Hello,

We make research robots and sell them through dealers to university laboratories. We want to add a full-size, two-legged humanoid robot with two arms, five-fingered hands and a head that sees in depth. We expect to sell 100 a year.

It should stand between 1.5 and 1.85 m tall, pass an 800 mm doorway with its arms hanging, and weigh no more than 65 kg with its battery. It must hold 3 kg in each hand with the arm straight out, and step up onto a 150 mm platform. Allow for landing on one foot at 1.5 g. A charge should last an hour and a half of mixed standing and walking. Our chargers are for 48 V batteries, and nothing on board may exceed 60 V DC.

In the laboratory it always works roped to an overhead hoist, on two ropes with snap hooks of 6 mm wire. A catch can reach 2 g. The emergency stop must be category 1 of IEC 60204-1: a controlled stop, then all drives dead within 1.5 s, with the computers left running. Expect dust, and now and then drizzle on the way across a yard. We need no IP class.

Dealers do the repairs. They must be able to change a whole leg with hand tools, without taking the body's frame apart.

We aim at a works cost of 35,000 dollars, tooling included.

We have mills, lathes, grinders, a sheet metal and welding shop, plastic printers, a paint booth and an electronics bench. Regular suppliers do castings, forgings, extrusions, mouldings, rubber, gears, springs, circuit boards, heat treatment and plating.

Regards

---

**What the step, the landing and the hoist ask**

I budget 55 kg for the robot and, with its 6 kg of payload, take 60 kg in round numbers as the load case. Landing on one foot at 1.5 g gives 60 x 9.81 x 1.5 = 880 N. A 2 g catch gives 590 N on each of two eyes.

The platform sets the knee. With knees bent 40° the hip stands 592 mm above the ankle. Stepping up 150 mm leaves 442 mm, which bends the knee 91° and puts it 222 mm from the load line: 589 N x 0.222 m = 131 N m. The ankle then stands 40° up. I give the knee 120° and the ankle 45°.

Ankle height, shin, thigh, hip, body up to the nodding axis, and head add up to 66 + 346 + 284 + 126 + 642 + 191 = 1,655 mm. The arms hang 265 mm from the middle and reach 60 mm further out, so the doorway sees 650 mm.

**Twenty-eight joints, one drive design**

Six axes a leg, seven an arm and two in the neck make 28. At 100 robots that is 2,800 drives a year, so the cost aim favours one design in four diameters. I buy frameless motors and sealed hollow reducers, and make the housings, caps and shafts around them.

| Drive | Joints | Rated / peak, N m |
|---|---|---|
| 112 mm | hip roll, knee | 97 / 324 |
| 96 mm | hip yaw, hip pitch, shoulder pitch | 50 / 165 |
| 62 mm | calf, shoulder roll, arm yaw, elbow | 30 / 60 |
| 50 mm | forearm, wrist, neck | 9.5 / 20 |

The hoist holds the robot when power is off, so I leave out 28 brakes. Without power the joints give way. With motors that run free, a raised arm would fall with its 3 kg on anyone beside it. So each driver board shorts its motor's windings when the supply goes, through transistors that conduct without gate voltage; how slowly the arm then sinks has to be tested.

**The knee's weight belongs near the hip**

A drive on the knee axis is the simplest layout. Its bought motor and reducer weigh 1.48 kg, and at 284 mm from the hip they add 0.119 kg m² to a leg that must swing. At 123 mm they add 0.022 kg m². So the drive sits high in the thigh and turns the shin through a rod and two 36 mm arms.

The arms start 30° from dead centre and end 30° short of the other one. At both ends the lever is 18 mm, so the peak of 324 N m puts 18 kN in the rod. Its eye is the weakest section: 18,000 / (8 x 12) = 188 MPa. In 6061 that would leave a factor of under 1.5 to yield; 7075 leaves over 2.5. The crank is a fork, so each side of its pin takes 9 kN; the thinner cheek sees 9,000 / (12 x 9.5) = 79 MPa.

Standing on one leg with the knee bent 40°, the shin leans 21° forward and puts the knee 346 x sin 21° = 124 mm from a load over the ankle. That needs 589 x 0.124 = 73 N m, within the rating. The step's 131 N m is a short overload.

**Two small drives share the ankle**

With the weight at the tip of the toe, 135 mm forward, the ankle needs 589 x 0.135 = 80 N m. One 62 mm drive per axis peaks at 60 and fails. A 96 mm drive would do, but its weight would hang at the end of the leg. Instead, two 62 mm drives lie in the calf and push the foot through two rods. Together they pitch it with 2 x 60 x 1.2 = 144 N m; against each other they roll it with 96 N m. The rods are turnbuckles, so the foot is set level at assembly.

**Hips that hang from a plate**

On one leg, hip roll needs 589 x 0.087 = 51 N m against 97. Hip pitch lifts a straight leg with about 26 N m (9.4 kg at 0.28 m) against 50. Hip yaw needs no torque when standing; its 50 N m is for turning.

Hip roll and hip pitch each have a second bearing opposite the drive. Roll torque passes from hip to hip through a beam milled in one with the pelvis plate. Its section is 11.5 x 34 mm: 324,000 / 2,216 mm³ = 146 MPa in 6061.

Two 8 mm side trusses stand on that plate, 208 mm apart inside. The shoulder drives, 71 mm deep each, fit back to back between them.

**Arms that hold 3 kg straight out**

The load, centred in the palm, sits 509 mm from the shoulder: 3 x 9.81 x 0.509 = 15 N m. The arm itself adds about 9 (5.2 kg at 0.18 m). Shoulder roll gives 30 and shoulder pitch 50. The elbow needs about 14 of 30, and arm yaw about the same with the elbow bent. Wrist pitch needs about 8 of 9.5. Wrist roll and forearm twist have shorter levers, and the neck carries only the head.

Each hand has six worm gear motors, which hold without current. With the arm hanging, a 3 kg handle hooked 40 mm from the knuckles asks 29.4 / 4 x 0.04 = 0.29 N m of each finger, against 0.5.

**Metal from stock, four panels from tools**

At 100 to 200 of most links a year, milling from plate needs no tools and lets a link change. Most limb links are 7075 for strength at low mass; the body frame is mostly 6061. Highly loaded pins are hardened and ground stainless.

Small covers and hands are printed in PA12. The shield, two flanks and back are large, so I mould them in flame-retardant ABS, 2.5 mm thick, with draft from one parting plane. I estimate 160 to 270 dollars each with tooling, less than printing them.

**One chain of cable per limb**

Central amplifiers would need 84 phase wires, most of them led through joints, besides those of the encoders. With a driver board under each cap, a limb needs only supply and a twisted CAN pair, from drive to drive. Where arm yaw and forearm twist turn ±90°, the cable runs through the hollow drive and only twists. At the hips, knees, shoulder roll and wrist roll it hangs in clipped loops.

A leg's four large drives draw 13 + 7 + 7 + 13 = 40 A at rated torque and full speed, but their fuse is 30 A. The motion computer keeps them under it.

The battery is 48 V, 20 Ah. Above 57.5 V a chopper burns braking energy in a 4.7 ohm resistor, 57.5² / 4.7 = 703 W. The stop button's two contacts hold two transistor banks in series. On a stop the robot crouches in 0.7 s, and each bank's own timer cuts the drives at 1.0 s.

Computers, depth camera, microphones, speaker, fans, bearings and rod ends are bought.

**Assembly, and taking a leg off**

Drives are built and closed first, and legs and arms are built up from them. The trusses go on the pelvis plate, the legs under it, then shelves, head and arms. Cables follow, then flanks and shield, the battery from behind, and the back. With covers and battery off, a leg comes away after six screws, one supply plug and one cable clip. Dowels locate its replacement.

**Check against the brief**

- 100 a year: met; only covers and rubber boots need moulds.
- Height: met, 1,655 mm. Doorway: met, 650 mm.
- Mass: met. The budget is 55 kg; I estimate the finished robot at 57.5 kg, which also puts the loads 6 % above my load case.
- 3 kg a hand: met on rated torque with the load centred in the palm, closest at the wrist; the grip is to be tested. Motor and reducer ratings must be confirmed with suppliers.
- 150 mm step: torque and travel met; balance to be tested.
- 1.5 g landing: missed on the toe's corners. On the heel's edge, 76 mm behind the ankle, the knee takes 934 N x 0.200 m = 187 N m of its 324. At the very tip of the toe, the ankle takes 63.5 x 9.81 x 1.5 x 0.135 = 126 N m of its 144 at my estimated mass. On a corner, 123 mm forward and 36 mm out, pitch and roll add up in one calf drive: 934 x (0.123 / 2.4 + 0.036 / 1.6) = 69 N m against 60. The corners must be cut back, or the calf drives made stronger. A foot that reached 170 mm forward would ask 159; the shorter one costs some balance.
- Hoist: met for upright ropes; catches on slanting ones are to be tested. The eyes have 16 mm openings, of which about 10 mm stand above the shell for the 6 mm hook. Slanting ropes also bend the shanks, and a broken shank drops the robot. In a sideways fall one eye can take the whole 2 g catch, 63.5 x 9.81 x 2 = 1,246 N. With the rope level, the worst slant, it pulls 16 mm above the thread: 20 N m. An M6 shank would see 1,870 MPa, four times its yield. The M12 shanks see 212 of their 450 MPa, and sit 20 mm deep in bosses milled in one with the deck.
- Charge: to be tested; 960 Wh allows a mean of 640 W.
- 48 V: met. 60 V limit: to be tested under hard braking.
- Stop: 1.04 s at the timers' limit, met; category 1 to be tested. The computers are fed from ahead of the transistor banks, so they run on.
- Dust and drizzle: not met yet. The drives' casings are sealed, but the hollow shafts of hip yaw, shoulder pitch and roll, forearm twist, wrist roll and neck yaw are open at the output; the plugs or grips they need aren't in the model yet. The body has an open grille and vents, so its circuit boards must be coated or screened.
- Leg change: met.
- Depth vision: met by the camera in the brow.
- Cost: not costed; suppliers' quotes, tooling and shop hours must be added up against the 35,000 dollars before release. The common drive, no brakes, untooled metal and printing all but the four largest covers serve it.

Two more trade-offs: with the toes fully down, about 14° of the ankle's 20° roll is left, and I expect about 1.6° of play at the fingertips.

design.py (build123d, millimetres) builds the pieces and their assembly, and ends with product, the parts list, where each made piece names the folder of its shop programs. Its other words: bodies: what moves as one, the first standing still; joins: how the copies of a body hold; joints: a tree, each at 0 in the pose drawn; loops: pins that close a linkage; couples: gears, screws, belts and cables; order: each copy with the way it comes from, and how far; show: about six seconds of the product at work; yearly: how many are made in a year; spec: the ratings, loads, sizes and flows of such a product; drives: what moves each axis; tools: tool points with their payload; balances: it walks, flies, swims or balances; harnesses: wires and cables with their ends, holds and runs, cut to length. Part 1 of 5:

FILE: design.py
import math
from bisect import bisect
from collections import defaultdict
from dataclasses import dataclass, replace
from functools import cache
from itertools import accumulate

from build123d import *


def both(half):
    """The corners of a symmetric outline, from those of its one half."""
    return [*half, *((-c[0], *c[1:]) for c in reversed(half) if c[0])]


# ---- Skeleton. Each link is drawn for the left side, hanging straight, about its own joint.
HIP_X, HIP_DROP, THIGH, SHIN, ANKLE_Z = 87, 126, 284, 346, 66
SHOULDER_X, SHOULDER_Y, SHOULDER_Z = 265, 20, 476
ELBOW_Y, FOREARM_Y, UPPER_ARM, FOREARM, WRIST = -32, 12, 153, 139, 67
HEAD_Y, HEAD_Z = 10, 642
HIP_POSE, KNEE_POSE = 19, 40
ANKLE_POSE = KNEE_POSE - HIP_POSE
ARM_POSE = {1: dict(pitch=-6, roll=0, yaw=20, elbow=10, twist=-5, wrist_pitch=2, wrist_roll=0, thumb=20, fingers=7),
            -1: dict(pitch=-17, roll=8, yaw=4, elbow=23, twist=8, wrist_pitch=-4, wrist_roll=10, thumb=70, fingers=4)}
SIDES = {1: "left", -1: "right"}

# ---- ISO metric coarse threads: pitch, clearance hole, ISO 4762 head, counterbore, key. Screws are 12.9; all threads in metal are set with threadlocker.
METRIC = {2.5: (0.45, 2.9, 4.5, 5.2, 2), 3: (0.5, 3.4, 5.5, 6.2, 2.5), 4: (0.7, 4.5, 7, 7.8, 3), 5: (0.8, 5.5, 8.5, 9.5, 4), 6: (1, 6.6, 10, 11, 5)}
BUTTON_HEADS = {2.5: (4.7, 1.5, 1.5), 6: (10.5, 3.3, 4)}  # ISO 7380
BEARINGS = {6801: (12, 21, 5), 6804: (20, 32, 7), 6805: (25, 37, 7), 6901: (12, 24, 6), 5903: (17, 30, 18)}
PRESS, RACE_PRESS, RUNNING, SLIP, BOND, LEAD_IN, DRAFT = 0.03, 0.01, 0.02, 0.04, 0.06, 0.4, 1.5
REAMING_STOCK, DOWEL_SPARE, DOWEL_PLAY = 0.3, 2.5, 0.03


def journal(number):
    """The ground diameter, k5, that carries a bearing's inner ring."""
    return BEARINGS[number][0] + RACE_PRESS

# ---- Joint drives, along z: the flange seats on its link at z = 0, the output looks up, the sockets toward +x.
@dataclass(frozen=True)
class Series:
    """What the drives of one length share. Levels are depths under the flange's seat."""
    name: str
    electrics: str
    plate: float
    flange: float
    gear: float
    stack: float
    end_turns: tuple
    web: float
    bearing: int
    hub: float
    tube: float
    cable_bore: float
    spigot: float
    board: float
    board_circle: tuple
    board_screw: tuple
    case_screw: tuple
    headroom: float
    notch: float
    latches: tuple
    plug: tuple
    latch: tuple
    code_disc: float
    code_track: float
    ring_high: float
    head_at: float
    cap_wall: float
    socket_peg: tuple
    leads: tuple
    lead_holes: tuple
    lead_way: float

    face = property(lambda s: s.plate + 1)
    iron = property(lambda s: s.gear + END_GAP + s.end_turns[0])
    bulkhead = property(lambda s: s.iron + s.stack + s.end_turns[1] + END_GAP)
    back = property(lambda s: round(s.bulkhead + s.web, 1))
    boss = property(lambda s: s.back - 1 - BEARINGS[s.bearing][2])
    posts = property(lambda s: s.back + 3.5)
    lid = property(lambda s: s.posts + BOARD + s.headroom)
    length = property(lambda s: s.lid + s.cap_wall)
    shaft = property(lambda s: BEARINGS[s.bearing][0])
    code_face = property(lambda s: s.posts - RISER[2] - HEAD_CHIP - READING_GAP)
    socket_y = property(lambda s: sum(s.socket_peg[1:]) / len(s.socket_peg[1:]))
    boot_front = property(lambda s: s.socket_peg[0] + s.plug[2] + BOOT_SKIN)


@dataclass(frozen=True)
class Drive:
    """One diameter of drive. Torques are at the output, in N m, after a loss of 12 to 16% in the gears; the driver limits the peak to what the flanges hold.
    amps: the motor's current at its rated torque."""
    series: Series
    outside: float
    stator: float
    air_gap: float
    nose: float
    output: float
    output_circle: float
    output_screw: tuple
    case_count: int
    cap_edge: float
    ratio: int
    rated: float
    peak: float
    speed: float
    amps: float


BOARD, PEG = 1.6, 3
RISER, HEAD_CHIP, READING_GAP = (6.8, 5.6, 0.8), 0.9, 0.4  # the board that lifts an iC-MU, a DFN16 5 x 5, to its working gap over the code disc
OUTPUT_RING_WALL, OUTPUT_RING_GAP = 2.5, 0.3  # the two-pole magnet on the centre tube, and its gap to the board
BOOT_SKIN, BOOT_CORNER, BOOT_SILL = 1, 2, (2.3, 1.2)
END_GAP, RIM_GAP = 0.3, 0.3  # at the windings' ends, and under the cap's rim so that its posts clamp the board
TRUNK, BRANCH, THIN_LEAD = 7.2, 3.8, 2.4  # what clips and grips close to on a leg's cable, on that of the small drives, and on the neck's
GROMMET_LONG, GROMMET_SQUEEZE = 4.8, 0.3
NECK_LEADS = 1.6  # from the neck's axis
LARGE = Series("large", "large", plate=8, flange=4, gear=24, stack=16, end_turns=(3.4, 5), web=2, bearing=6804, hub=40, tube=14, cable_bore=12, spigot=20,
               board=85, board_circle=(6, 70, 0), board_screw=(3, 16), case_screw=(4, 16), headroom=12.4, notch=56, latches=(31, (9.4, 21.4), (-21.4, -9.4)),
               plug=(22.2, 10, 17.6), latch=(8, 13.9),  # Mini-Fit 2 x 5: width, height and reach past the pegs; its latch's width and height
               code_disc=34, code_track=13.5, ring_high=1.7, head_at=90, cap_wall=2.5, socket_peg=(31, 7, 23.8), leads=(36.5, 150), lead_holes=(3.3, 1.7), lead_way=10)
SMALL = Series("small", "small", plate=6, flange=3, gear=13, stack=10, end_turns=(2.4, 4.5), web=1.5, bearing=6801, hub=17, tube=8.5, cable_bore=6.5, spigot=12,
               board=46, board_circle=(3, 39, 60), board_screw=(2.5, 12), case_screw=(3, 12), headroom=8.9, notch=24, latches=(13, (-10, 10)),
               plug=(6.9, 7.4, 12.6), latch=(4, 10.6),  # Micro-Fit 2 x 2
               code_disc=30, code_track=11.25, ring_high=1.5, head_at=180, cap_wall=1.5, socket_peg=(14.7, 5.7), leads=(17.2, 120), lead_holes=(2, 0.9), lead_way=6)
MEDIUM = replace(SMALL, name="medium", gear=19.5)
D112 = Drive(LARGE, 112, stator=96, air_gap=68, nose=92, output=76, output_circle=60, output_screw=(6, 6, 10), case_count=8, cap_edge=6,
             ratio=50, rated=97, peak=324, speed=300, amps=13)
D96 = Drive(LARGE, 96, stator=80, air_gap=56, nose=76, output=62, output_circle=48, output_screw=(6, 5, 8), case_count=6, cap_edge=1.5,
            ratio=36, rated=50, peak=165, speed=300, amps=7)
D62 = Drive(MEDIUM, 62, stator=50, air_gap=33, nose=48, output=40, output_circle=30, output_screw=(6, 4, 5), case_count=6, cap_edge=0.8,
            ratio=89, rated=30, peak=60, speed=240, amps=3.4)
D50 = Drive(SMALL, 50, stator=38, air_gap=24, nose=36, output=30, output_circle=22, output_screw=(4, 3, 5), case_count=4, cap_edge=0.8,
            ratio=59, rated=9.5, peak=20, speed=240, amps=1.2)

# ---- Hip, about the point where its roll and yaw axes cross
PELVIS_Z, PELVIS_THICK = 66, 10
ROLL_SEAT_Y, YAW_SEAT_Z = 75, -37
HANGER_Y, HANGER_THICK, HANGER_WIDE = -70, 10, 44
CRADLE_LUG_Y, CRADLE_REAR_Y = (-59, -50), (56, 66)
CRADLE_HALF = 52
CRADLE_PLAN = both([(18, -59), (CRADLE_HALF, -26, 30), (CRADLE_HALF, 28, 30), (38, 52, 10), (38, 66)])
CRADLE_SIDE = [(-59, -45), (66, -45), (66, 40), (56, 40), (56, -37), (22, -37, 20), (-30, -10, 10), (-50, -10), (-50, 18), (-59, 18)]
YOKE_X, YOKE_Z, YOKE_HALF, CHEEK_THICK = (-45, 48), (-60, -46), 40, 9
CHEEK_SIDE = both([(37, -HIP_DROP - 37, 36), (YOKE_HALF, YOKE_Z[1], 2)])

# ---- Thigh, about the hip pitch axis
THIGH_HALF, THIGH_SPLIT, THIGH_WALL, THIGH_EDGE = 44, -8, 4, 4
THIGH_FLOOR = THIGH_HALF - THIGH_WALL - 0.5
KNEE_DRIVE_Z, KNEE_SEAT_X, CRANK, CRANK_START = -123, 28, 36, 30
THIGH_SIDE = [(-58, 54, 52), (-50, -26, 30), (-41, -50, 25), (-63, -92, 80), (-63, -160, 200), (-53, -224, 100), (-33, -THIGH - 38, 33),
              (35, -THIGH - 34, 33), (31, -236, 60), (66, -150, 90), (58, -80, 80), (48, -52, 30), (58, 54, 52)]
THIGH_ROOM = [(1, 70), (1, 51), (-54.5, 51, 49), (-47, -24, 30), (-30, -46, 7), (-30, -75, 7), (-51, -77, 7), (-59, -95, 70), (-59, -160, 200), (-53, -198, 7),
              (-44.5, -204, 4), (-44.5, -228), (-80, -228), (-80, -340), (80, -340), (80, -208), (28, -208, 4), (28, -176, 4), (49, -176, 7),
              (61, -148, 80), (54, -82, 30), (48, -68, 7), (36, -66, 4), (36, -48, 4), (80, -48), (80, 70)]
THIGH_BAYS = [[*THIGH_ROOM[:5], (-30, -60, 6.5), (36, -60, 6.5), *THIGH_ROOM[-3:]], [(-44.5, -186, 6.5), *THIGH_ROOM[11:17], (28, -186, 6.5)]]
THIGH_CREASE = (-58, -53.5, 0.8)
THIGH_POSTS = [(-39, -55), (-49.5, -212), (43, -57), (35, -198)]
THIGH_DOWELS_AT, THIGH_NOTCH, ZEROING_HOLE = [(-39, -68), (40, -184)], (36, 27, 42), (5, 32)
KNEE_HALF, KNEE_PIN, KNEE_BUSH, ROD_HALF = 31, 12, 14, 6
KNEE_HUB, KNEE_BOSS, KNEE_RECESS, FORK_HALF = 19, 21, 5, 16  # half the shin between its bearings, the radius of their bosses, their depth, half of either fork
KNEE_SHIM, AXLE_WASHER, WASHER = (17, 24, 2), (6.6, 22, 2), (5.3, 15, 1.2)  # DIN 988, ISO 7094 and ISO 7093

# ---- Shin, about the knee axis
SHIN_HALF, SHIN_SEAT_Y, CALF_DRIVES_Z = 35.5, -22, (-88, -156)
SHIN_SIDE = [(-24, 8), (-28, -46, 30), (-28, -192, 60), (-14, -326, 60), (-14, -SHIN - 14, 13.9), (14, -SHIN - 14, 13.9), (15, -290, 100), (20, -190, 100), (20, 0)]
SHIN_FRONT = both([(22, -SHIN - 20), (22, -310, 100), (SHIN_HALF, -190, 100), (SHIN_HALF, 60)])
ANKLE_CRANK, ANKLE_CRANK_POSE, CRANK_BALL_Y = 30, 14, -53
CRANK_BOSS = 17
FOOT_BALL = (25, -35, -11)
CROSS_HALF, CROSS_LONG, ANKLE_PIN, ANKLE_BUSH = 12.5, 22, 8, 10
THRUST_WASHER, END_FLOAT, BUSH_SUNK = (8.2, 16, 1), 0.1, 0.25
THRUST_ROOM = THRUST_WASHER[2] + END_FLOAT / 2
BALL, BALL_WIDE, BALL_BOLT, ROD_END_LONG, ROD_END_THREAD, PUSH_ROD = 15, 15, 6, 18, 18, 10
ROD_SET, JAM_NUT, ROD_FLATS = 23.5, (10, 3), (8, 22, 32)  # from a ball to its rod's face; across flats and height; across flats, from and to
ROD_TAPPED = ROD_END_THREAD - JAM_NUT[1]

# ---- Foot, about the ankle's centre
PAD_THICK, FOOT_TOP, ARCH = 4, -34, (-78, 22)
FOOT_PLAN = both([(30, -135, 28), (50, -97, 60), (44, -66, 80), (32, -24, 60), (40, 40, 60), (32, 76, 26)])
TOE_SLOPE, TOE_START = 7, -48
HEEL_POCKETS = [[(2, 40, 3.5), (10, 40, 3.5), (22, 69, 4), (2, 71, 4)], [(13.5, 40, 3.5), (35, 40, 4), (31, 58, 12), (24, 65, 3.5)]]
FOOT_RIBS = (-17.5, -10.5, -3.5, 3.5, 10.5, 17.5)

# ---- Shoulder and upper arm, about the shoulder's centre
COVER = 2.5
HUB_FACE_X, HUB_D, HUB_LONG, BARREL_D, BARREL_Y = -54, 92, 98, 78, (-32, 16)
SLEEVE_Z, ARM_CHEEK_Y = (-111, -70), (-40, -33)
ARM_CHEEK = both([(29, -105, 4), (29, 27, 26)])
ARM_CHEEK_CHANNEL = 1  # its depth
SHOULDER_CAP = dict(out=55, half=44, corner=22, side=[(-45, 40, 30), (-45, -40, 30), (12, -45, 25), (36, -74, 22), (70, -74), (70, -16), (49, -16, 6), (45, 40, 32)],
                    lug=(40, -12, 12, -62, -50))

# ---- Elbow and forearm, about the elbow's centre
ELBOW_SEAT_X, ELBOW_RING, BASE_Z, TWIST_SEAT_Z = 34, 68, (-47, -40), -54
GUARD_X, GUARD_FACE, GUARD_LID, COVER_SEAM = -10, ELBOW_Y - 34.5, (44, 20, 1.5), 0.6
ARM_COVER_X, ARM_COVER_HALF, ARM_COVER_CORNER, ARM_COVER_SPLIT, LUG_X, LUG_HALF = (-44, 60), 38, 20, 8, -32, 22
COVER_RIB, COVER_PEG, COVER_PEGS_Y, COVER_SCREW_Y, PRINT_PLAY = 9, (4, 5), (-14, 14), 33.5, 0.2
BASE_SIDE = [(-LUG_HALF, BASE_Z[0]), (LUG_HALF, BASE_Z[0]), (LUG_HALF, -36, 10), (4, 22, 21), (-40, 22, 21), (-LUG_HALF, -36, 10)]
ELBOW_COVER_SIDE = [(-60, -47.5), (80, -47.5), (80, 33), (47, 33, 6), (44, -31, 4), (-39, -31, 3), (-41, -8), (-60, -8)]
FOREARM_COVER_SIDE = [(-60, -49), (-60, -150), (-38, -150, 4), (-36, -84, 4), (35, -84, 4), (37, -136, 10), (80, -136), (80, -49)]

# ---- Wrist, about its pitch axis, and hand, about its roll axis
WRIST_SEAT_X, WRIST_SEAT_Y, WRIST_RING, HAND_PLATE_Z = 20, -18, 54, (-39, -32)
WRIST_CAP = dict(out=44, half=36, corner=20, side=[(-30, 33, 26), (-30, -33, 24), (4, -37, 16), (22, -62, 16), (60, -62), (60, -22), (31, -22, 5), (28, 33, 14)],
                 lug=(30, -14, 14, -39.5, -30))
HAND_NECK, NECK_SCREW_TURNS = 25, (0, 120, -120)
CUFF_BORE, NECK_KEY = HAND_NECK + PRINT_PLAY / 2, (4.6, -70.5)  # a half-round key sets the neck's holes under the cuff's: its diameter and its top
CUFF_SECTION = [(CUFF_BORE, -75, LEAD_IN), (31, -75, 1), (31, HAND_PLATE_Z[0], 2), (6 - SLIP / 2, HAND_PLATE_Z[0]), (6 - SLIP / 2, -36, LEAD_IN), (4, -36), (4, -43), (CUFF_BORE, -43)]
CUFF_WAY = (9, -51)  # the hand lead's hole and its height
PALM = ((-174.5, -15, 12, -39, 39, 4), (-155, -19, 19, -42, 42, 3.5), (-122, -20, 24, -41, 41, 3), (-95, -23, 24, -35, 35, 2.7), (-75.5, -26, 26, -28, 28, 2.1))
BACK_PANEL, BACK_PANEL_HIGH = both([(26, -160, 8), (21, -100, 10)]), 1.2
KNUCKLE_GROOVE, KNUCKLE_GROOVE_WIDE, FINGER_GAPS = [(7, -176), (18.5, -158), (26, -158), (26, -176)], 2, (-19, 0, 19)
KNUCKLE_Z, PHALANX, FINGER_HALF = -183, 40, 9
FINGERS = {"index": (-28.5, "Fingertip"), "middle": (-9.5, "Long fingertip"), "ring": (9.5, "Fingertip"), "little": (28.5, "Short fingertip")}
LINK_ROOT, LINK_TIP, FINGER_PIN = (3.5, -3.5), (-4.7, -2.7), 2
PIN_RUNS, PIN_HOLDS = FINGER_PIN + 0.03, FINGER_PIN - 0.04  # reamed holes in which a ground pin turns, and in which nylon grips it
TONGUE_HALF = 4.6
GEARBOX_R, GEARBOX_HALF, GEARBOX_TOP, WORM_OFFSET, MOUNT_HOLE, CAN_D, CAN_TOP = 7.5, 4, 24, 6.5, (0, 14), 8, 40
KNUCKLE_PLATE, LINK_THICK, LINK_Y = 1.5, 1.2, -5.45
AXLE_HEAD, AXLE_SHANK, AXLE_TAIL = (11, 6), (5, 4), 3.8  # diameters and flats of a finger's axle
FORK = (-9.75, -7.15, 4.3, 8.25)  # the faces of the two cheeks that carry it, from the gearbox's middle
THUMB_ROOT, THUMB_KNUCKLE, THUMB_POSE, THUMB_SEAM_Z = (-13.5, -18, -88.3), (-30, 0, -12), 27, -60
THUMB = ((-100, 3, 9, -3, 3, 2), (-94, -3, 13, -8, 8, 2.2), (-75, -9, 12, -10, 10, 2.3), (-50, -13, 11, -11, 11, 2.3), (-10, -14, 14, -14, 14, 2.3),
         (4, -13, 13, -13, 13, 2.2), (12, -9, 9, -8, 8, 2.2))
HAND_BOARD, HAND_BOARD_HOLES, HAND_BOARD_PEG = (46, 36), ((-19.5, 0), (19.5, 0)), (0, -13.4)
HAND_SOCKETS = [(7 * k - 17.5, 12.5) for k in range(6)]

# ---- Body frame, about the middle of the line between the hips
TRUSS_X, TRUSS_HALF, FLOOR_Z, DECK_Z, DECK_Y = (104, 112), 86, PELVIS_Z + PELVIS_THICK, 540, (-24, 64)
SHELVES_Z, SHELF_THICK, SHELF_Y = (240, 320), 6, (-80, 56)
PELVIS_HALF, PELVIS_BACK = 134, 84
PELVIS_BEAM = (55, 42)  # the front and the underside of the beam from hip to hip
PELVIS_PLAN = both([(114, -TRUSS_HALF), (114, 36, 10), (PELVIS_HALF, 58, 10), (PELVIS_HALF, PELVIS_BACK, 1)])
TRUSS_SIDE = [(-TRUSS_HALF, FLOOR_Z), (78, FLOOR_Z), (TRUSS_HALF, 130), (TRUSS_HALF, 490, 20), (DECK_Y[1], DECK_Z), (DECK_Y[0], DECK_Z), (-TRUSS_HALF, 445, 10)]
TRUSS_WINDOWS = [[(-62, 98), (-10, 98), (-62, 200)], [(0, 106), (52, 210), (-52, 210)], [(10, 98), (60, 98), (60, 198)],
                 [(-60, 254), (70, 254), (70, 312), (-60, 312)], [(-60, 356), (70, 356), (70, 414), (-60, 414)]]
FRONT_TRUSS = both([(86, PELVIS_Z, 4), (113, 104, 10), (113, 200, 4), (94, 200, 4), (86, 126, 8), (54, 126, 6.5), (50, 153, 6), (36, 153, 6), (32, 131, 6.5)])
FRONT_WINDOWS = [[(5, 84), (46, 84), (5, 102)], [(22, 102), (64, 83), (80, 83), (92, 102)], [(5, 108), (40, 108), (40, 121), (5, 121)], [(46, 108), (84, 108), (80, 121), (46, 121)]]
BATTERY, COMPUTER, COMPUTER_AT = (170, 110, 150), (96, 110, 54), (51, -14)
POWER_BOARD, POWER_BOARD_Y, POST = (170, 100), -12, 6
FAN_AT, STOP_Z, SWITCH_AT, SPEAKER_Z, MIC_Z, BAR, BACK_BAR = (62, 380), 380, (21, 432), 476, 425, 3, 5
CLEAT_X, CLEAT_HALF, BATTERY_FOOT = 49, 13, 3
EYE_BOSS, EYE_SHANK, EYE_SLOT = (22, 9), 20, (16, 11)
RESISTOR_AT, RESISTOR_HOLES = (-12, 341.5), ((-19.85, -10.7), (19.85, 10.7))  # the holes of a 50 W aluminium-housed resistor

# ---- Body shell
TORSO_ROWS = ((108, -150, 150, -109, 108, 4.2), (220, -155, 155, -116, 112, 4), (320, -157, 157, -119, 112, 3.6), (420, -162, 162, -118, 116, 3.3),
              (476, -167, 167, -110, 116, 3.2), (515, -166, 166, -95, 110, 3.1), (545, -157, 157, -71, 98, 3), (565, -139, 139, -41, 78, 2.9), (577, -105, 105, -8, 48, 2.8))
SHELL_SPLIT, SEAM, SHOULDER_HOLE = SHOULDER_Y, 0.3, 102
SHIELD = both([(60, 131, 26), (91, 243, 300), (135, 366, 120), (135, 490, 200), (144, 600)])
SHELL_HEM = both([(72, 118, 32), (99, 205, 200), (119, 244, 200), (137, 277, 10), (137, 330), (200, 330), (200, 600)])
ARCH_SIDE = [(-150, 100), (-150, 250), (-100, 250), (-64, 302, 80), (-12, 324, 100), (SHELL_SPLIT, 326), (64, 310, 60), (96, 250), (150, 250), (150, 100)]
WAIST_PANEL = [(115, 117, 10), (200, 117), (200, 300), (140, 300), (140, 250), (118, 196, 120)]
PANEL_SIDE = [(-150, 100), (-150, 226), (-95, 226), (-58, 274, 80), (0, 292, 100), (56, 272, 80), (92, 226), (150, 226), (150, 100)]
BIB = both([(64, 439, 26), (86, 500, 80), (87, 600)])
NECKLINE = both([(58, -70, 48), (63, SHELL_SPLIT), (61, 76, 50)])
COLLAR_SECTION = [(0, 545), (72, 545), (42, 578, 30), (35, 597), (0, 597)]
GRILLE_PITCH, GRILLE_HOLE, GRILLE_Z, BADGE = (9, 5.5), 3.4, (452, 532), (46, 463, 481)
MIC_RECESS = (36, 7, -113)
STAY_Y, STAY_Z, STAY_LONG, STAY_ANGLE, STAY_BOSSES_X = -36, 521, 10, (40, 3), (144, 129)
SHIELD_FOOT, HEM_BOSS, SHIELD_RIB = (43, 146), (14, 124), (1.8, -102, 400)  # bosses on the front truss; a rib's thickness, edge and top
RAIL_Y, RAIL_Z, RAIL_LONG, RAIL_ANGLE, BOSS_X, BOSS = -80, 350, 150, (15, 2), 122, 8

# ---- Neck, and head about its pitch axis
NECK_TOP, NECK_D = 598, 60
HEAD_ROWS = ((-24, -50, 50, -105, 18, 2.4), (0, -58, 58, -111, 32, 2.5), (30, -66, 66, -117, 48, 2.7), (75, -75, 75, -121, 64, 2.8), (115, -77, 77, -117, 72, 2.7),
             (140, -72, 72, -105, 69, 2.6), (165, -58, 58, -82, 53, 2.4), (183, -36, 36, -54, 28, 2.2), (191, -8, 8, -22, -4, 2))
FACE_WINDOW = both([(24, -7, 26), (48, 45, 150), (58, 100, 150), (52, 156, 50)])
FACE_OUTLINE = both([(34, -18, 40), (70, 44, 150), (100, 120), (100, 200)])
SIDE_WINDOW = [(-84, -40), (-76, 22, 150), (-64, 119, 42), (30, 119, 12), (28, 56, 50), (-14, 16), (-14, -40)]
NAPE = [(0, -40), (100, -40), (100, 60), (60, 60), (20, -8), (0, -8)]
REAR_WINDOW = both([(32, -40), (34, 34, 60), (44, 75, 60), (44, 113, 16)])
RIM_SIDE = [(-97, -24), (-88, 26, 150), (-67, 130, 50), (100, 134), (100, 161), (-77, 161, 68), (-96, 26, 150), (-102, -8, 10), (-120, -14), (-120, -24)]
RIM_PROUD, RIM_DEEP, CROWN_WALL, PILLAR = 0.6, 3, 4.6, 15
BROW_Z, CAMERA, CAMERA_AT, EAR_D, EAR_X = 116, (74, 24, 20), (-85, 135), 44, 47
CAMERA_LEDGE = (40, 119.5, 124.5, 7)
JAW_ROWS = ((-84, 31, 41.5, -1, 22), (-66, 37, 48, -4, 17), (-44, 40, 50, -8, 13), (-12, 40, 48.5, -14, 12))
NECK_CHEEK_X, NECK_CHEEK_HALF, NECK_WALL_X, LEFT_EAR_X = (29.5, 35.5), 17, (20, 26), 39
EAR_PIN, EAR_SLEEVE, NYLON_PRESS = (16, 22, 2), (5, 7.5, 1, 11), 0.04  # shank, head and its height; the sleeve's whole length


# ======== Sketches and features

PLANES = {"x": Plane.YZ, "y": Plane.XZ, "z": Plane.XY}
X, Y, Z = Vector(1, 0, 0), Vector(0, 1, 0), Vector(0, 0, 1)
BELOW = (Align.CENTER, Align.CENTER, Align.MAX)


def sin(angle):
    return math.sin(math.radians(angle))


def cos(angle):
    return math.cos(math.radians(angle))


def polar(radius, angle, about=(0, 0)):
    return about[0] + radius * cos(angle), about[1] + radius * sin(angle)


def circle_of(count, diameter, start=0, about=(0, 0)):
    return [polar(diameter / 2, start + 360 * k / count, about) for k in range(count)]


def grid(us, vs):
    return [(u, v) for u in us for v in vs]


def frame(origin, z, x=None):
    return Location(Plane(origin=origin, x_dir=x or (Y if abs(z.X) > 0.9 else X), z_dir=z))


def outline(corners):
    """A closed sketch through corners (u, v) or (u, v, radius). Radii that would run into each other share the side between them."""
    points, turns, count = [Vector(c[0], c[1]) for c in corners], [], len(corners)

    def wanted(k):
        before, here, after = (points[j % count] for j in (k - 1, k, k + 1))
        return sum(corners[k % count][2:]) / math.tan(math.radians((before - here).get_angle(after - here)) / 2)

    for k, corner in enumerate(corners):
        here = points[k]
        if len(corner) < 3:
            turns.append((here,))
            continue
        back, on = (points[k - 1] - here).normalized(), (points[(k + 1) % len(points)] - here).normalized()
        half = math.acos(back.dot(on)) / 2
        reach = wanted(k) * min(1, *((math.dist(corner[:2], corners[j % count][:2]) - 0.05) / (wanted(k) + wanted(j)) for j in (k - 1, k + 1)))
        turns.append((here + back * reach, here + (back + on).normalized() * reach * math.tan(half) * (1 / math.sin(half) - 1), here + on * reach))
    with BuildSketch(mode=Mode.PRIVATE) as sketch:
        with BuildLine():
            for k, turn in enumerate(turns):
                Line(turns[k - 1][-1], turn[0])
                if len(turn) == 3:
                    ThreePointArc(*turn)
        make_face()
    return sketch.sketch


def box(u0, u1, v0, v1, radius=0):
    return outline([(u, v, radius) if radius else (u, v) for u, v in ((u0, v0), (u1, v0), (u1, v1), (u0, v1))])


def discs(diameter, *centres):
    with BuildSketch(mode=Mode.PRIVATE) as sketch:
        with Locations(*(centres or [(0, 0)])):
            Circle(diameter / 2)
    return sketch.sketch


def lever(a, ra, b, rb):
    """Two circles and their common tangents."""
    way = math.degrees(math.atan2(b[1] - a[1], b[0] - a[0]))
    off = math.degrees(math.acos((ra - rb) / math.dist(a, b)))
    with BuildSketch(mode=Mode.PRIVATE) as sketch:
        with BuildLine():
            ThreePointArc(polar(ra, way + off, a), polar(ra, way + 180, a), polar(ra, way - off, a))
            Line(polar(ra, way - off, a), polar(rb, way - off, b))
            ThreePointArc(polar(rb, way - off, b), polar(rb, way, b), polar(rb, way + off, b))
            Line(polar(rb, way + off, b), polar(ra, way + off, a))
        make_face()
    return sketch.sketch


def blended(shape, radius):
    """A sketch with its inside corners rounded, as an end mill leaves them."""
    face = shape.face()
    hollow = lambda corner: sum(face.is_inside((*polar(0.2, angle, (corner.X, corner.Y)), 0)) for angle in range(1, 360, 4)) > 46
    with BuildSketch(mode=Mode.PRIVATE) as sketch:
        add(shape)
        fillet(sketch.vertices().filter_by(hollow), radius)
    return sketch.sketch


def drafted(root, tip, sketch, angle=DRAFT):
    """A moulded feature along y that narrows from its root to its tip."""
    return extrude(Plane.XZ.offset(-root) * sketch, amount=root - tip, taper=angle, mode=Mode.PRIVATE)


def pad(axis, a, b, sketch, mode=Mode.ADD):
    """Extrudes a sketch from a to b along an axis. Its u, v are y, z across x; x, z across y; x, y across z."""
    plane = PLANES[axis].offset(-max(a, b) if axis == "y" else min(a, b))
    return extrude(plane * sketch, amount=abs(b - a), dir=plane.z_dir, mode=mode)


def pocket(axis, a, b, sketch):
    pad(axis, a, b, sketch, Mode.SUBTRACT)


def trim(axis, a, b, sketch):
    pad(axis, a, b, sketch, Mode.INTERSECT)


def broken(section):
    """A section whose corners (r, z, c) are chamfered by c."""
    out = []
    for k, corner in enumerate(section):
        if len(corner) < 3:
            out.append(corner)
            continue
        for other in (section[k - 1], section[(k + 1) % len(section)]):
            share = corner[2] / math.dist(corner[:2], other[:2])
            out.append(tuple(corner[i] + (other[i] - corner[i]) * share for i in (0, 1)))
    return out


def turned(section, mode=Mode.ADD):
    """Revolves a section of (radius, z) or (radius, z, chamfer) about z."""
    revolve(Plane.XZ * outline(broken(section)), Axis.Z, mode=mode)


def ring(bore, outside, z0, z1):
    with BuildPart() as part:
        turned([(bore / 2, z0), (outside / 2, z0), (outside / 2, z1), (bore / 2, z1)])
    return part.part


def holes(places, diameter, top, bottom):
    with Locations(*(place * Pos(0, 0, top) for place in places)):
        Cylinder(diameter / 2, top - bottom, align=BELOW, mode=Mode.SUBTRACT)


def seat(mouth, way, diameter, depth):
    """A bore with a lead-in, open toward way."""
    holes([frame(mouth, way)], diameter, 0, -depth)
    with Locations(frame(mouth, way)):
        Cone(diameter / 2, diameter / 2 + LEAD_IN, LEAD_IN, align=BELOW, mode=Mode.SUBTRACT)


def rim_of(part, axis, end):
    """The outer edges of the face at one end of a part."""
    return part.faces().filter_by(axis).sort_by(axis)[end].outer_wire().edges()


def other_hand(shape, plane=Plane.YZ):
    with BuildPart() as part:
        mirror(shape, about=plane)
    return part.part


@dataclass(frozen=True)
class Screws:
    """A set of like screws: where their heads bear, thread, length, and the grip up to the tapped piece."""
    places: tuple
    d: float
    length: float
    grip: float
    kind: str = "Screw"

    def at(self, place):
        return replace(self, places=tuple(place * p for p in self.places))

    def clear(self, sunk=0):
        _, hole, _, counterbore, _ = METRIC[round(self.d) if self.kind == "Tapping screw" else self.d]
        holes(self.places, hole, 0, -self.grip)
        if sunk:
            holes(self.places, counterbore, sunk, 0)

    def tap(self, through=0):
        if self.kind == "Tapping screw":
            return holes(self.places, 0.8 * self.d, -self.grip, -self.length - 1)
        pitch = METRIC[self.d][0]
        end = self.grip + through if through else self.length + 2 * pitch
        holes(self.places, self.d, -self.grip, -end)
        if not through:
            holes(self.places, self.d - pitch, -end, -end - 2 * pitch)


def screws(way, level, points, d, length, grip, kind="Screw"):
    """Screws whose heads look toward way and bear at level along that axis."""
    k = [abs(c) for c in way].index(1)
    return Screws(tuple(frame((*p[:k], level, *p[k:]), way) for p in points), d, length, grip, kind)


@dataclass(frozen=True)
class Dowels:
    """A set of like dowel pins: where they leave the piece that they are pressed into, their size, and how far they stand out."""
    places: tuple
    d: float
    length: float
    proud: float

    slip = property(lambda pins: round(pins.d + DOWEL_PLAY, 2))  # the hole in the piece that slides onto them

    def at(self, place):
        return replace(self, places=tuple(place * p for p in self.places))

    def ream(self, slip=False):
        size = self.slip if slip else self.d
        for d, spare in ((size, DOWEL_SPARE), (size - REAMING_STOCK, 2 * DOWEL_SPARE)):
            holes(self.places, d, self.proud + spare, self.proud - self.length - spare)


def dowels(way, level, points, d, length, proud):
    return Dowels(screws(way, level, points, d, length, 0).places, d, length, proud)


def section(z, x0, x1, y0, y1, power, parting=None):
    """A superellipse at height z: power 2 is an ellipse, 6 nearly square. A moulded one is widest at its parting, and has draft from there."""
    full = lambda c: math.copysign(abs(c) ** (2 / power), c) if abs(c) > 1e-9 else 0
    middle, lean, edges = (y0 + y1) / 2 if parting is None else parting, 0 if parting is None else sin(DRAFT), []
    for way, deep in ((1, y1 - middle), (-1, middle - y0)):
        shares = [(full(cos(k * 0.75)), full(sin(k * 0.75))) for k in range(241)]
        fine = [Vector((x0 + x1) / 2 + way * ((x1 - x0) / 2 - lean * deep * v) * u, middle + way * deep * v, z) for u, v in shares]
        run = [0, *accumulate((b - a).length for a, b in zip(fine, fine[1:]))]
        spots = [(bisect(run, s := run[-1] * k / 12) - 1, s) for k in range(1, 12)]
        points = [fine[0], *(fine[i] + (fine[i + 1] - fine[i]) * ((s - run[i]) / (run[i + 1] - run[i])) for i, s in spots), fine[-1]]
        edges.append(Edge.make_spline(points, [Vector(-lean, k) * (way * run[-1] / 12) for k in (1, -1)], parameters=list(range(13)), scale=False))
    return Wire(edges)


def even(rows, count):
    """Rows at even steps, on curves through the given ones that never overshoot them."""
    steps = [math.hypot(b[0] - a[0], max(abs(v - u) for u, v in zip(a[1:5], b[1:5]))) for a, b in zip(rows, rows[1:])]
    rates = [[(v - u) / h for u, v in zip(a, b)] for a, b, h in zip(rows, rows[1:], steps)]
    slopes = [rates[0], *([2 * p * q / (p + q) if p * q > 0 else 0 for p, q in zip(a, b)] for a, b in zip(rates, rates[1:])), rates[-1]]
    out = []
    for i in range(count):
        s, k = i * sum(steps) / (count - 1), 0
        while k < len(steps) - 1 and s > steps[k]:
            s, k = s - steps[k], k + 1
        t, h = s / steps[k], steps[k]
        out.append([(1 + 2 * t) * (1 - t) ** 2 * a + t * (1 - t) ** 2 * h * p + t * t * (3 - 2 * t) * b + t * t * (t - 1) * h * q
                    for a, b, p, q in zip(rows[k], rows[k + 1], slopes[k], slopes[k + 1])])
    return out


@cache
def skin(rows, wall=0, count=20, parting=None):
    """A smooth solid through rows (z, x0, x1, y0, y1, power), or the one that lies wall inside it, open below."""
    rows, laid = even(rows, count), []
    for k, row in enumerate(rows):
        a, b = rows[max(k - 1, 0)], rows[min(k + 1, count - 1)]
        slopes = [abs(b[i] - a[i]) / (b[0] - a[0]) for i in range(1, 5)]
        drop = wall * max(slopes) / math.hypot(1, max(slopes)) if k > count / 2 else 0
        sides = [row[i + 1] + (wall * math.hypot(1, s) - s * drop) * (-1) ** i for i, s in enumerate(slopes)]
        laid.append(section(row[0] - (drop if k else wall / 4), *sides, row[5], parting))
    return Solid.make_loft(laid)


# ======== Standard parts

def cap_screw(d, length):
    _, _, head, _, key = METRIC[d]
    with BuildPart() as part:
        turned([(0, -length), (d / 2, -length, 0.12 * d), (d / 2, 0), (head / 2, 0), (head / 2, d, 0.1 * d), (0, d)])
        pocket("z", 0.45 * d, d, outline(circle_of(6, key / cos(30))))
    return part.part


def button_screw(d, length):
    head, high, key = BUTTON_HEADS[d]
    with BuildPart() as part:
        turned([(0, -length), (d / 2, -length, 0.1 * d), (d / 2, 0), (head / 2, 0), (head / 2, 0.15 * high), (0.45 * head, 0.4 * high), (0.2 * head, high), (0, high)])
        pocket("z", 0.4 * high, high, outline(circle_of(6, key / cos(30))))
    return part.part


def dowel(d, length):
    return revolved([(0, 0), (d / 2, 0, 0.1 * d), (d / 2, length, 0.1 * d), (0, length)])


def tapping_screw(d, length):
    with BuildPart() as part:
        turned([(0, -length), (0.1 * d, -length), (d / 2, 0.8 * d - length), (d / 2, 0), (0.95 * d, 0), (0.95 * d, 0.82 * d, 0.33 * d), (0, 0.82 * d)])
        pocket("z", 0.4 * d, d, outline(circle_of(6, 0.8 * d)))
    return part.part


def race_seat(number):
    """Diameter and depth of the bore that holds a bearing's outer ring."""
    _, outside, width = BEARINGS[number]
    return round(outside - RACE_PRESS, 2), width


def inner_ring(number):
    bore, outside, width = BEARINGS[number]
    return ring(bore, bore + 0.32 * (outside - bore), 0, width)


def outer_ring(number):
    bore, outside, width = BEARINGS[number]
    gap, race = bore / 2 + 0.16 * (outside - bore) + 0.05, outside / 2 - 0.16 * (outside - bore)
    with BuildPart() as part:
        turned([(gap, 0.3), (race, 0.3), (race, 0), (outside / 2, 0), (outside / 2, width), (race, width), (race, width - 0.3), (gap, width - 0.3)])
    return part.part


def pin_section(d, length, head=0, height=0, bore=0):
    """A pin from z = 0 down, with its head above."""
    top = [(d / 2, 0), (head / 2, 0), (head / 2, height, LEAD_IN)] if head else [(d / 2, 0, LEAD_IN)]
    return [(bore / 2, -length), (d / 2, -length, LEAD_IN), *top, (bore / 2, height)]


def stepped_pin(d, length, start, end):
    """A pin from z = 0 down: f7 where it runs in a wrapped bush, ISO 3547, and a press fit from depth start to end."""
    run, land = (d - RUNNING) / 2, (d + PRESS) / 2
    top = [(land, -start), (run, -start), (run, 0, LEAD_IN)] if start else [(land, 0, LEAD_IN)]
    return [(0, -length), (run, -length, LEAD_IN), (run, -end), (land, -end), *top, (0, 0)]


def revolved(section):
    with BuildPart() as part:
        turned(section)
    return part.part


# ======== Joint drives

def case_screws(drive, place=Location()):
    s = drive.series
    level = s.plate - s.case_screw[0] - 0.5
    points = circle_of(drive.case_count, (drive.outside + drive.stator) / 2, 180 / drive.case_count)
    return screws(Z, level, points, *s.case_screw, level + s.flange).at(place)


def output_screws(drive, place=Location(), grip=None):
    count, d, engaged = drive.output_screw
    grip = grip or {3: 3, 4: 3, 5: 4, 6: 6}[d]
    return screws(Z, drive.series.face + grip, circle_of(count, drive.output_circle, 180 / count), d, grip + engaged, grip).at(place)


def post_points(drive):
    return circle_of(*drive.series.board_circle)


def lead_points(s):
    """Where the stator's three leads meet the board."""
    return [polar(k * s.lead_holes[0], s.leads[1] + 90, polar(*s.leads)) for k in (-1, 0, 1)]


def cap_screws(drive):
    s = drive.series
    level = round(s.bulkhead + 1 + s.board_screw[1], 1)  # the tip stays 1 short of the room for the windings
    return screws(-Z, -level, post_points(drive), *s.board_screw, level - s.posts)


def case_seat(drive, place):
    """The pilot bore and counterbored holes in the link that carries a drive."""
    holes([place], drive.nose, drive.series.plate, 0)
    case_screws(drive, place).clear(sunk=drive.series.case_screw[0] + 0.5)


def output_seat(drive, place, thickness, grip=None):
    """The pilot bore and holes in the link that a drive turns."""
    bolts = output_screws(drive, place, grip)
    holes([place], drive.series.spigot, drive.series.face + thickness, drive.series.face)
    bolts.clear(sunk=thickness - bolts.grip)


def housing_section(drive):
    """As turned: the stator's iron stops on the floor, in which the room for its end turns is then milled."""
    s, r, bore = drive.series, drive.outside / 2, drive.stator / 2
    race, pilot, ledge = race_seat(s.bearing)[0] / 2, r - s.cap_wall - 0.1, -s.iron - s.stack
    return [(race - 1, -s.posts), (pilot, -s.posts), (pilot, 2 - s.back), (r, 2 - s.back, LEAD_IN), (r, -s.flange, LEAD_IN), (bore, -s.flange, LEAD_IN),
            (bore, ledge), (bore - 2, ledge), (bore - 2, ledge - 0.5), (race, ledge - 0.5, 0.3), (race, 1 - s.back), (race - 1, 1 - s.back)]


def posts(drive):
    return discs(2 * drive.series.board_screw[0] + 1.6, *post_points(drive))


def cap_room(drive, blend=3.2):
    """The room for the board's parts. In the smallest cap the posts are blended into the wall."""
    s = drive.series
    wall, at, r = drive.outside / 2 - max(s.cap_wall, drive.cap_edge) - 0.2, s.board_circle[1] / 2, s.board_screw[0] + 0.8
    if wall - at - r > 2 * blend:
        return discs(2 * wall) - posts(drive)
    off = math.degrees(math.acos((at ** 2 + (wall - blend) ** 2 - (r + blend) ** 2) / (2 * at * (wall - blend))))
    with BuildSketch(mode=Mode.PRIVATE) as sketch:
        with BuildLine():
            for angle in (60, 180, 300):
                post = Vector(polar(at, angle))
                a, b = (post + (Vector(polar(wall - blend, angle + k * off)) - post) * (r / (r + blend)) for k in (-1, 1))
                RadiusArc(polar(wall, angle - off), a, -blend)
                ThreePointArc(a, polar(at - r, angle), b)
                RadiusArc(b, polar(wall, angle + off), -blend)
                ThreePointArc(polar(wall, angle + off), polar(wall, angle + 60), polar(wall, angle + 120 - off))
        make_face()
    return sketch.sketch


def housing(drive):
    s = drive.series
    with BuildPart() as part:
        turned(housing_section(drive))
        pocket("z", -s.posts, -s.back, discs(drive.outside + 4) - posts(drive))
        pocket("z", -s.bulkhead, -s.iron, discs(drive.stator - 1.4) - discs(BEARINGS[s.bearing][1] + 2 * s.web))
        pocket("z", -s.back, -s.bulkhead, discs(s.lead_way, polar(*s.leads)))
        case_screws(drive).tap()
        cap_screws(drive).tap(through=(s.posts - s.bulkhead) * (s.board_circle[1] < drive.stator))
    return part.part


def cap_section(drive):
    s, r, rim = drive.series, drive.outside / 2, 2 - drive.series.back - RIM_GAP
    return [(s.spigot / 2, -s.length), (r, -s.length, drive.cap_edge), (r, rim, LEAD_IN), (r - s.cap_wall, rim, LEAD_IN),
            (r - s.cap_wall, -s.posts - BOARD), (s.spigot / 2, -s.posts - BOARD)]


def closed(drive, section):
    """No cable passes through the largest drive, so its cap has no hole."""
    return [(0, section[0][1]), *section[1:-1], (0, section[-1][1])] if drive is D112 else section


def drive_cap(drive):
    s = drive.series
    with BuildPart() as part:
        turned(closed(drive, cap_section(drive)))
        pocket("z", -s.lid, -s.posts - BOARD, cap_room(drive))
        pocket("z", -s.lid, 0, box(s.board / 4, drive.outside, -s.notch / 2, s.notch / 2) - posts(drive))
        if drive.cap_edge > s.cap_wall:
            pocket("z", -s.length, 0, box(s.boot_front, drive.outside, -s.notch / 2, s.notch / 2, 3.2))
        for across in s.latches[1:]:  # the boot's tongues lie here
            pocket("z", -s.length, -s.lid, box(s.latches[0], drive.outside, *across, 3.2))
        cap_screws(drive).clear(sunk=5)
    return part.part


def socket_boot(s):
    """Shuts a cap's notch and grips both plugs. Their latches lie in its tongues, and are pressed through the skin."""
    deck, top, half, clear = -s.posts - BOARD, -s.posts - BOARD - s.latch[1] - BOOT_SKIN, s.notch / 2, s.board + 0.6
    plan = outline([(s.board / 4, -half), (s.boot_front, -half, BOOT_CORNER), (s.boot_front, half, BOOT_CORNER), (s.board / 4, half)])
    with BuildPart() as part:
        pad("z", -s.lid, -s.back, plan - discs(clear))
        pad("z", -s.back - BOOT_SILL[1], -s.back, plan - discs(clear - 2 * BOOT_SILL[0]))
        for y0, y1 in s.latches[1:]:
            pad("z", top, -s.lid, outline([(s.latches[0], y0, 3.2), (s.boot_front, y0), (s.boot_front, y1), (s.latches[0], y1, 3.2)]))
        for y in (-s.socket_y, s.socket_y):
            pocket("x", 0, s.boot_front, box(y - s.plug[0] / 2, y + s.plug[0] / 2, deck - s.plug[1], deck))
            pocket("x", s.latches[0] + BOOT_SKIN, s.boot_front - BOOT_SKIN, box(y - s.latch[0] / 2, y + s.latch[0] / 2, deck - s.latch[1], deck))
    return part.part


def shaft_section(s):
    r, bore, end, hub = journal(s.bearing) / 2, s.tube / 2 + 0.5, -s.back - 1.3, 0.8 - s.boss
    return [(bore, end), (r, end, 0.3), (r, -s.boss), (r + 1.2, -s.boss), (r + 1.2, hub), (s.hub / 2, hub, LEAD_IN),
            (s.hub / 2, -s.iron, LEAD_IN), (r, -s.iron), (r, -6, 0.3), (bore, -6)]


def tube_section(s):
    return [(s.cable_bore / 2, 0.5 - s.posts), (s.tube / 2, 0.5 - s.posts, 0.3), (s.tube / 2, s.face, 0.3), (s.cable_bore / 2, s.face)]


def grommet(bore, hole, long=GROMMET_LONG):
    """A push-in rubber bush, with its flange above z = 0."""
    r = (hole + GROMMET_SQUEEZE) / 2
    return revolved([(bore / 2, -long), (r, -long, 0.6), (r, 0), (r + 1.5, 0), (r + 1.5, 1), (bore / 2, 1, 0.8)])


def blanking_plug(hole):
    r = (hole + GROMMET_SQUEEZE) / 2
    return revolved([(0, 0), (r - 2, 0), (r - 2, -GROMMET_LONG), (r, -GROMMET_LONG, 0.6), (r, 0), (r + 1.5, 0), (r + 1.5, 1, 0.5), (0, 1)])


def stator(drive):
    """The iron, and the end turns on both sides of it; the rear ones carry the connection ring."""
    s, bore, r = drive.series, drive.air_gap / 2, (drive.stator - BOND) / 2
    front, rear, turns = -s.gear - END_GAP, END_GAP - s.bulkhead, drive.stator / 2 - 1
    return revolved([(bore + 0.3, rear), (turns, rear), (turns, -s.iron - s.stack), (r, -s.iron - s.stack), (r, -s.iron), (turns, -s.iron), (turns, front, 1),
                     (bore + 0.3, front, 1), (bore + 0.3, -s.iron), (bore, -s.iron), (bore, -s.iron - s.stack), (bore + 0.3, -s.iron - s.stack)])


def rotor(drive):
    s = drive.series
    return ring(s.hub + BOND, drive.air_gap - 0.8, -s.iron - s.stack, -s.iron)


def code_disc(s):
    """Two tracks of 32 and 31 pole pairs on a steel back, whose hub stops on the bearing. Their field has died away before it reaches the output's sensor.
    The back is austenitic, so that it doesn't draw off the field of the output's ring."""
    bore, hub, back = (s.shaft + BOND) / 2, s.shaft / 2 + 1.2, -s.back - 0.3
    return revolved([(bore, -s.code_face), (s.code_disc / 2, -s.code_face), (s.code_disc / 2, back), (hub, back), (hub, 1 - s.back), (bore, 1 - s.back)])


def output_ring(s):
    return ring(s.tube + BOND, s.tube + 2 * OUTPUT_RING_WALL, OUTPUT_RING_GAP - s.posts, OUTPUT_RING_GAP + s.ring_high - s.posts)


def reducer_case(drive):
    s, pilot, nose, race = drive.series, (drive.stator - SLIP) / 2, (drive.nose - SLIP) / 2, drive.output / 2 + 0.05
    return revolved([(s.shaft / 2 + 3.05, -s.gear), (pilot, -s.gear, LEAD_IN), (pilot, -s.flange), (drive.outside / 2, -s.flange), (drive.outside / 2, 0), (nose, 0),
                     (nose, s.plate, LEAD_IN), (race, s.plate), (race, -3.05), (s.shaft / 2 + 3.05, -3.05)]) - bolt_ways(drive)


def bolt_ways(drive):
    with BuildPart() as part:
        with Locations(*case_screws(drive).places):
            Cylinder(METRIC[drive.series.case_screw[0]][1] / 2, case_screws(drive).grip, align=BELOW)
    return part.part


def reducer_output(drive):
    s, bore, spigot = drive.series, (drive.series.tube - PRESS) / 2, (drive.series.spigot - SLIP) / 2
    with BuildPart() as part:
        turned([(bore, -3), (drive.output / 2, -3), (drive.output / 2, s.face), (spigot, s.face), (spigot, s.face + 2, LEAD_IN),
                (s.cable_bore / 2, s.face + 2, 1), (s.cable_bore / 2, s.face), (bore, s.face)])
        output_screws(drive).tap(through=s.face + 3)
    return part.part


def reducer_input(drive):
    return ring(drive.series.shaft - PRESS, drive.series.shaft + 6, -drive.series.gear, -3.5)


def threads(bolts, depth):
    """The tapped holes of a bought unit."""
    at = lambda place, z: listed((place * Pos(0, 0, -z)).position)
    return [{"male": False, "d": bolts.d, "pitch": METRIC[bolts.d][0], "from": at(p, bolts.grip), "to": at(p, bolts.grip + depth)} for p in bolts.places]


def driver_board(drive):
    s = drive.series
    with BuildPart() as part:
        pad("z", 0, BOARD, discs(s.board))
        pocket("z", 0, BOARD, discs(s.tube) + discs(PEG, *grid(s.socket_peg[:1], [side * y for y in s.socket_peg[1:] for side in SIDES])))
        pocket("z", 0, BOARD, discs(s.board_screw[0] + 0.2, *post_points(drive)) + discs(s.lead_holes[1], *((x, -y) for x, y in lead_points(s))))
    return part.part


def encoder_riser():
    long, wide, thick = RISER
    with BuildPart() as part:
        pad("z", 0, thick, box(-long / 2, long / 2, -wide / 2, wide / 2, 0.5))
    return part.part


# ======== Hip

ROLL_DRIVE = frame((0, ROLL_SEAT_Y, 0), -Y, Z)
YAW_DRIVE = frame((0, 0, YAW_SEAT_Z), -Z, X)

BRACKET_SCREWS = screws(Z, PELVIS_Z + 5, grid((-39, -11, 11, 39), [ROLL_SEAT_Y - 4]), 4, 14, 5)
BRACKET_DOWELS = dowels(Z, PELVIS_Z, grid((-30, 30), [ROLL_SEAT_Y - 4]), 4, 16, 8)
HANGER_SCREWS = screws(Z, PELVIS_Z + 4, grid((-8, 8), [HANGER_Y + 5]), 5, 12, 4)
HANGER_DOWELS = dowels(Z, PELVIS_Z, grid((-17, 17), [HANGER_Y + 5]), 4, 16, 8)
CHEEK_SCREWS_AT, CHEEK_DOWELS_AT = (grid(ys, [sum(YOKE_Z) / 2]) for ys in ((-20, 0, 20), (-32, 32)))
INNER_CHEEK_SCREWS = screws(-X, YOKE_X[0] - 4, CHEEK_SCREWS_AT, 5, 12, 4)
OUTER_CHEEK_SCREWS = screws(X, YOKE_X[1] + 4, CHEEK_SCREWS_AT, 5, 12, 4)
INNER_CHEEK_DOWELS, OUTER_CHEEK_DOWELS = (dowels(way, x, CHEEK_DOWELS_AT, 6, 20, CHEEK_THICK) for way, x in zip((-X, X), YOKE_X))
JOURNAL_PLACE = frame((YOKE_X[1] + CHEEK_THICK, 0, -HIP_DROP), X, Z)
HIP_CLIP, KNEE_CLIP = frame((YOKE_X[1] + CHEEK_THICK, 10, sum(YOKE_Z) / 2), X, -Z), frame((THIGH_HALF, 20, -208), X, Vector(0, *polar(1, -20)))
PELVIS_CLIP, CRADLE_CLIP = frame((PELVIS_HALF - HIP_X, PELVIS_BACK - 5, PELVIS_Z + 5), X, Y), frame((CRADLE_HALF, 17, -40), X, Z)
CLIP_SCREW = screws(Z, 2, [(0, 0)], 3, 6, 2)
JOURNAL_SCREWS = screws(Z, 6, circle_of(4, 52, 45), 3, 12, 6)
JOURNAL_SECTION = [(9, -20), (journal(6805) / 2, -20, LEAD_IN), (journal(6805) / 2, -13), (14 - SLIP / 2, -13, LEAD_IN), (14 - SLIP / 2, 0),
                   (32, 0), (32, 11, 1.5), (14, 11, 1), (14, 4), (9, 4)]
ROLL_PIN_SECTION = [(3, -20), (5 + PRESS / 2, -20, LEAD_IN), (5 + PRESS / 2, -11), (journal(6901) / 2, -11, 0.3), (journal(6901) / 2, 0),
                    (7.5, 0), (7.5, 2, LEAD_IN), (3, 2)]


def make_roll_bracket():
    with BuildPart() as part:
        pad("y", ROLL_SEAT_Y - LARGE.plate, ROLL_SEAT_Y, discs(118) + outline(both([(54, 22), (46, PELVIS_Z)])))
        case_seat(D112, ROLL_DRIVE)
        BRACKET_SCREWS.tap()
        BRACKET_DOWELS.ream()
    return part.part


def make_hip_hanger():
    r = HANGER_WIDE / 2
    with BuildPart() as part:
        pad("y", HANGER_Y, HANGER_Y + HANGER_THICK, outline(both([(0, -30, 14), (r, -10, 14), (r, PELVIS_Z)])))
        seat((0, HANGER_Y, 0), -Y, *race_seat(6901))
        pocket("y", HANGER_Y, 0, discs(21))
        for x in (-6, 6):
            pocket("y", HANGER_Y, HANGER_Y + 6, lever((x, 24), 3.5, (x, 49), 3.5))
        HANGER_SCREWS.tap()
        HANGER_DOWELS.ream()
    return part.part


def make_hip_cradle():
    with BuildPart() as part:
        pad("z", -45, 40, outline(CRADLE_PLAN))
        trim("x", -60, 60, outline(CRADLE_SIDE))
        pocket("y", *CRADLE_REAR_Y, box(-60, 60, 0, 50) - discs(76))
        pocket("y", *CRADLE_LUG_Y, box(-60, 60, -10, 50) - outline(both([(14, -10), (14, 14, 13)])))
        pocket("z", YAW_SEAT_Z, 40, discs(98))
        case_seat(D96, YAW_DRIVE)
        output_seat(D112, ROLL_DRIVE, 10, grip=10)
        seat((0, CRADLE_LUG_Y[0], 0), -Y, 10, 9)
        pocket("y", -60, -20, discs(METRIC[6][3], *((x, z) for x, z in front_view(output_screws(D112, ROLL_DRIVE)) if z < -1)))  # ways for the key
        paired(CLIP_SCREW.at(CRADLE_CLIP)).tap()
    return part.part


def make_yoke_top():
    with BuildPart() as part:
        pad("z", *YOKE_Z, box(*YOKE_X, -YOKE_HALF, YOKE_HALF))
        output_seat(D96, YAW_DRIVE, YOKE_Z[1] - YOKE_Z[0])
        INNER_CHEEK_SCREWS.tap()
        OUTER_CHEEK_SCREWS.tap()
        INNER_CHEEK_DOWELS.ream()
        OUTER_CHEEK_DOWELS.ream()
    return part.part


def cheek(x0):
    pad("x", x0, x0 + CHEEK_THICK, outline(CHEEK_SIDE))
    for side in (1, -1):
        pocket("x", x0, x0 + CHEEK_THICK, outline([(side * 4, -65, 4), (side * 32, -65, 4), (side * 31, -97, 4), (side * 4, -86, 4)]))


def make_inner_cheek():
    with BuildPart() as part:
        cheek(YOKE_X[0] - CHEEK_THICK)
        output_seat(D96, PITCH_OUTPUT, CHEEK_THICK)
        INNER_CHEEK_SCREWS.clear(sunk=5)
        INNER_CHEEK_DOWELS.ream(slip=True)
    return part.part


def make_outer_cheek():
    with BuildPart() as part:
        cheek(YOKE_X[1])
        seat(JOURNAL_PLACE.position, X, 28, CHEEK_THICK)
        JOURNAL_SCREWS.at(JOURNAL_PLACE).tap(through=CHEEK_THICK)
        OUTER_CHEEK_SCREWS.clear(sunk=5)
        OUTER_CHEEK_DOWELS.ream(slip=True)
        for y in (0, -2 * HIP_CLIP.position.Y):
            CLIP_SCREW.at(Pos(0, y, 0) * HIP_CLIP).tap(through=CHEEK_THICK)
    return part.part


def clip_loop(bore):
    return (bore / 2 + 5.2, 0, bore / 2 + 1.2)


def make_cable_clip(bore=TRUNK):
    x, _, z = clip_loop(bore)
    with BuildPart() as part:
        pad("y", -4, 4, box(-4, x - 1, 0, 2) + discs(bore + 2.2, (x, z)))
        pocket("y", -4, 4, discs(bore, (x, z)))
        CLIP_SCREW.clear()
    return part.part


def make_hip_journal():
    with BuildPart() as part:
        turned(JOURNAL_SECTION)
        JOURNAL_SCREWS.clear(sunk=5)
    return part.part


# ======== Thigh and knee

PITCH_DRIVE = frame((LARGE.plate - THIGH_HALF, 0, 0), -X, Y)
PITCH_OUTPUT = Pos(0, 0, -HIP_DROP) * PITCH_DRIVE
KNEE_DRIVE = frame((KNEE_SEAT_X, 0, KNEE_DRIVE_Z), -X, Vector(0, *polar(1, 60)))
LEVER_PIN = polar(CRANK, 90 + CRANK_START)
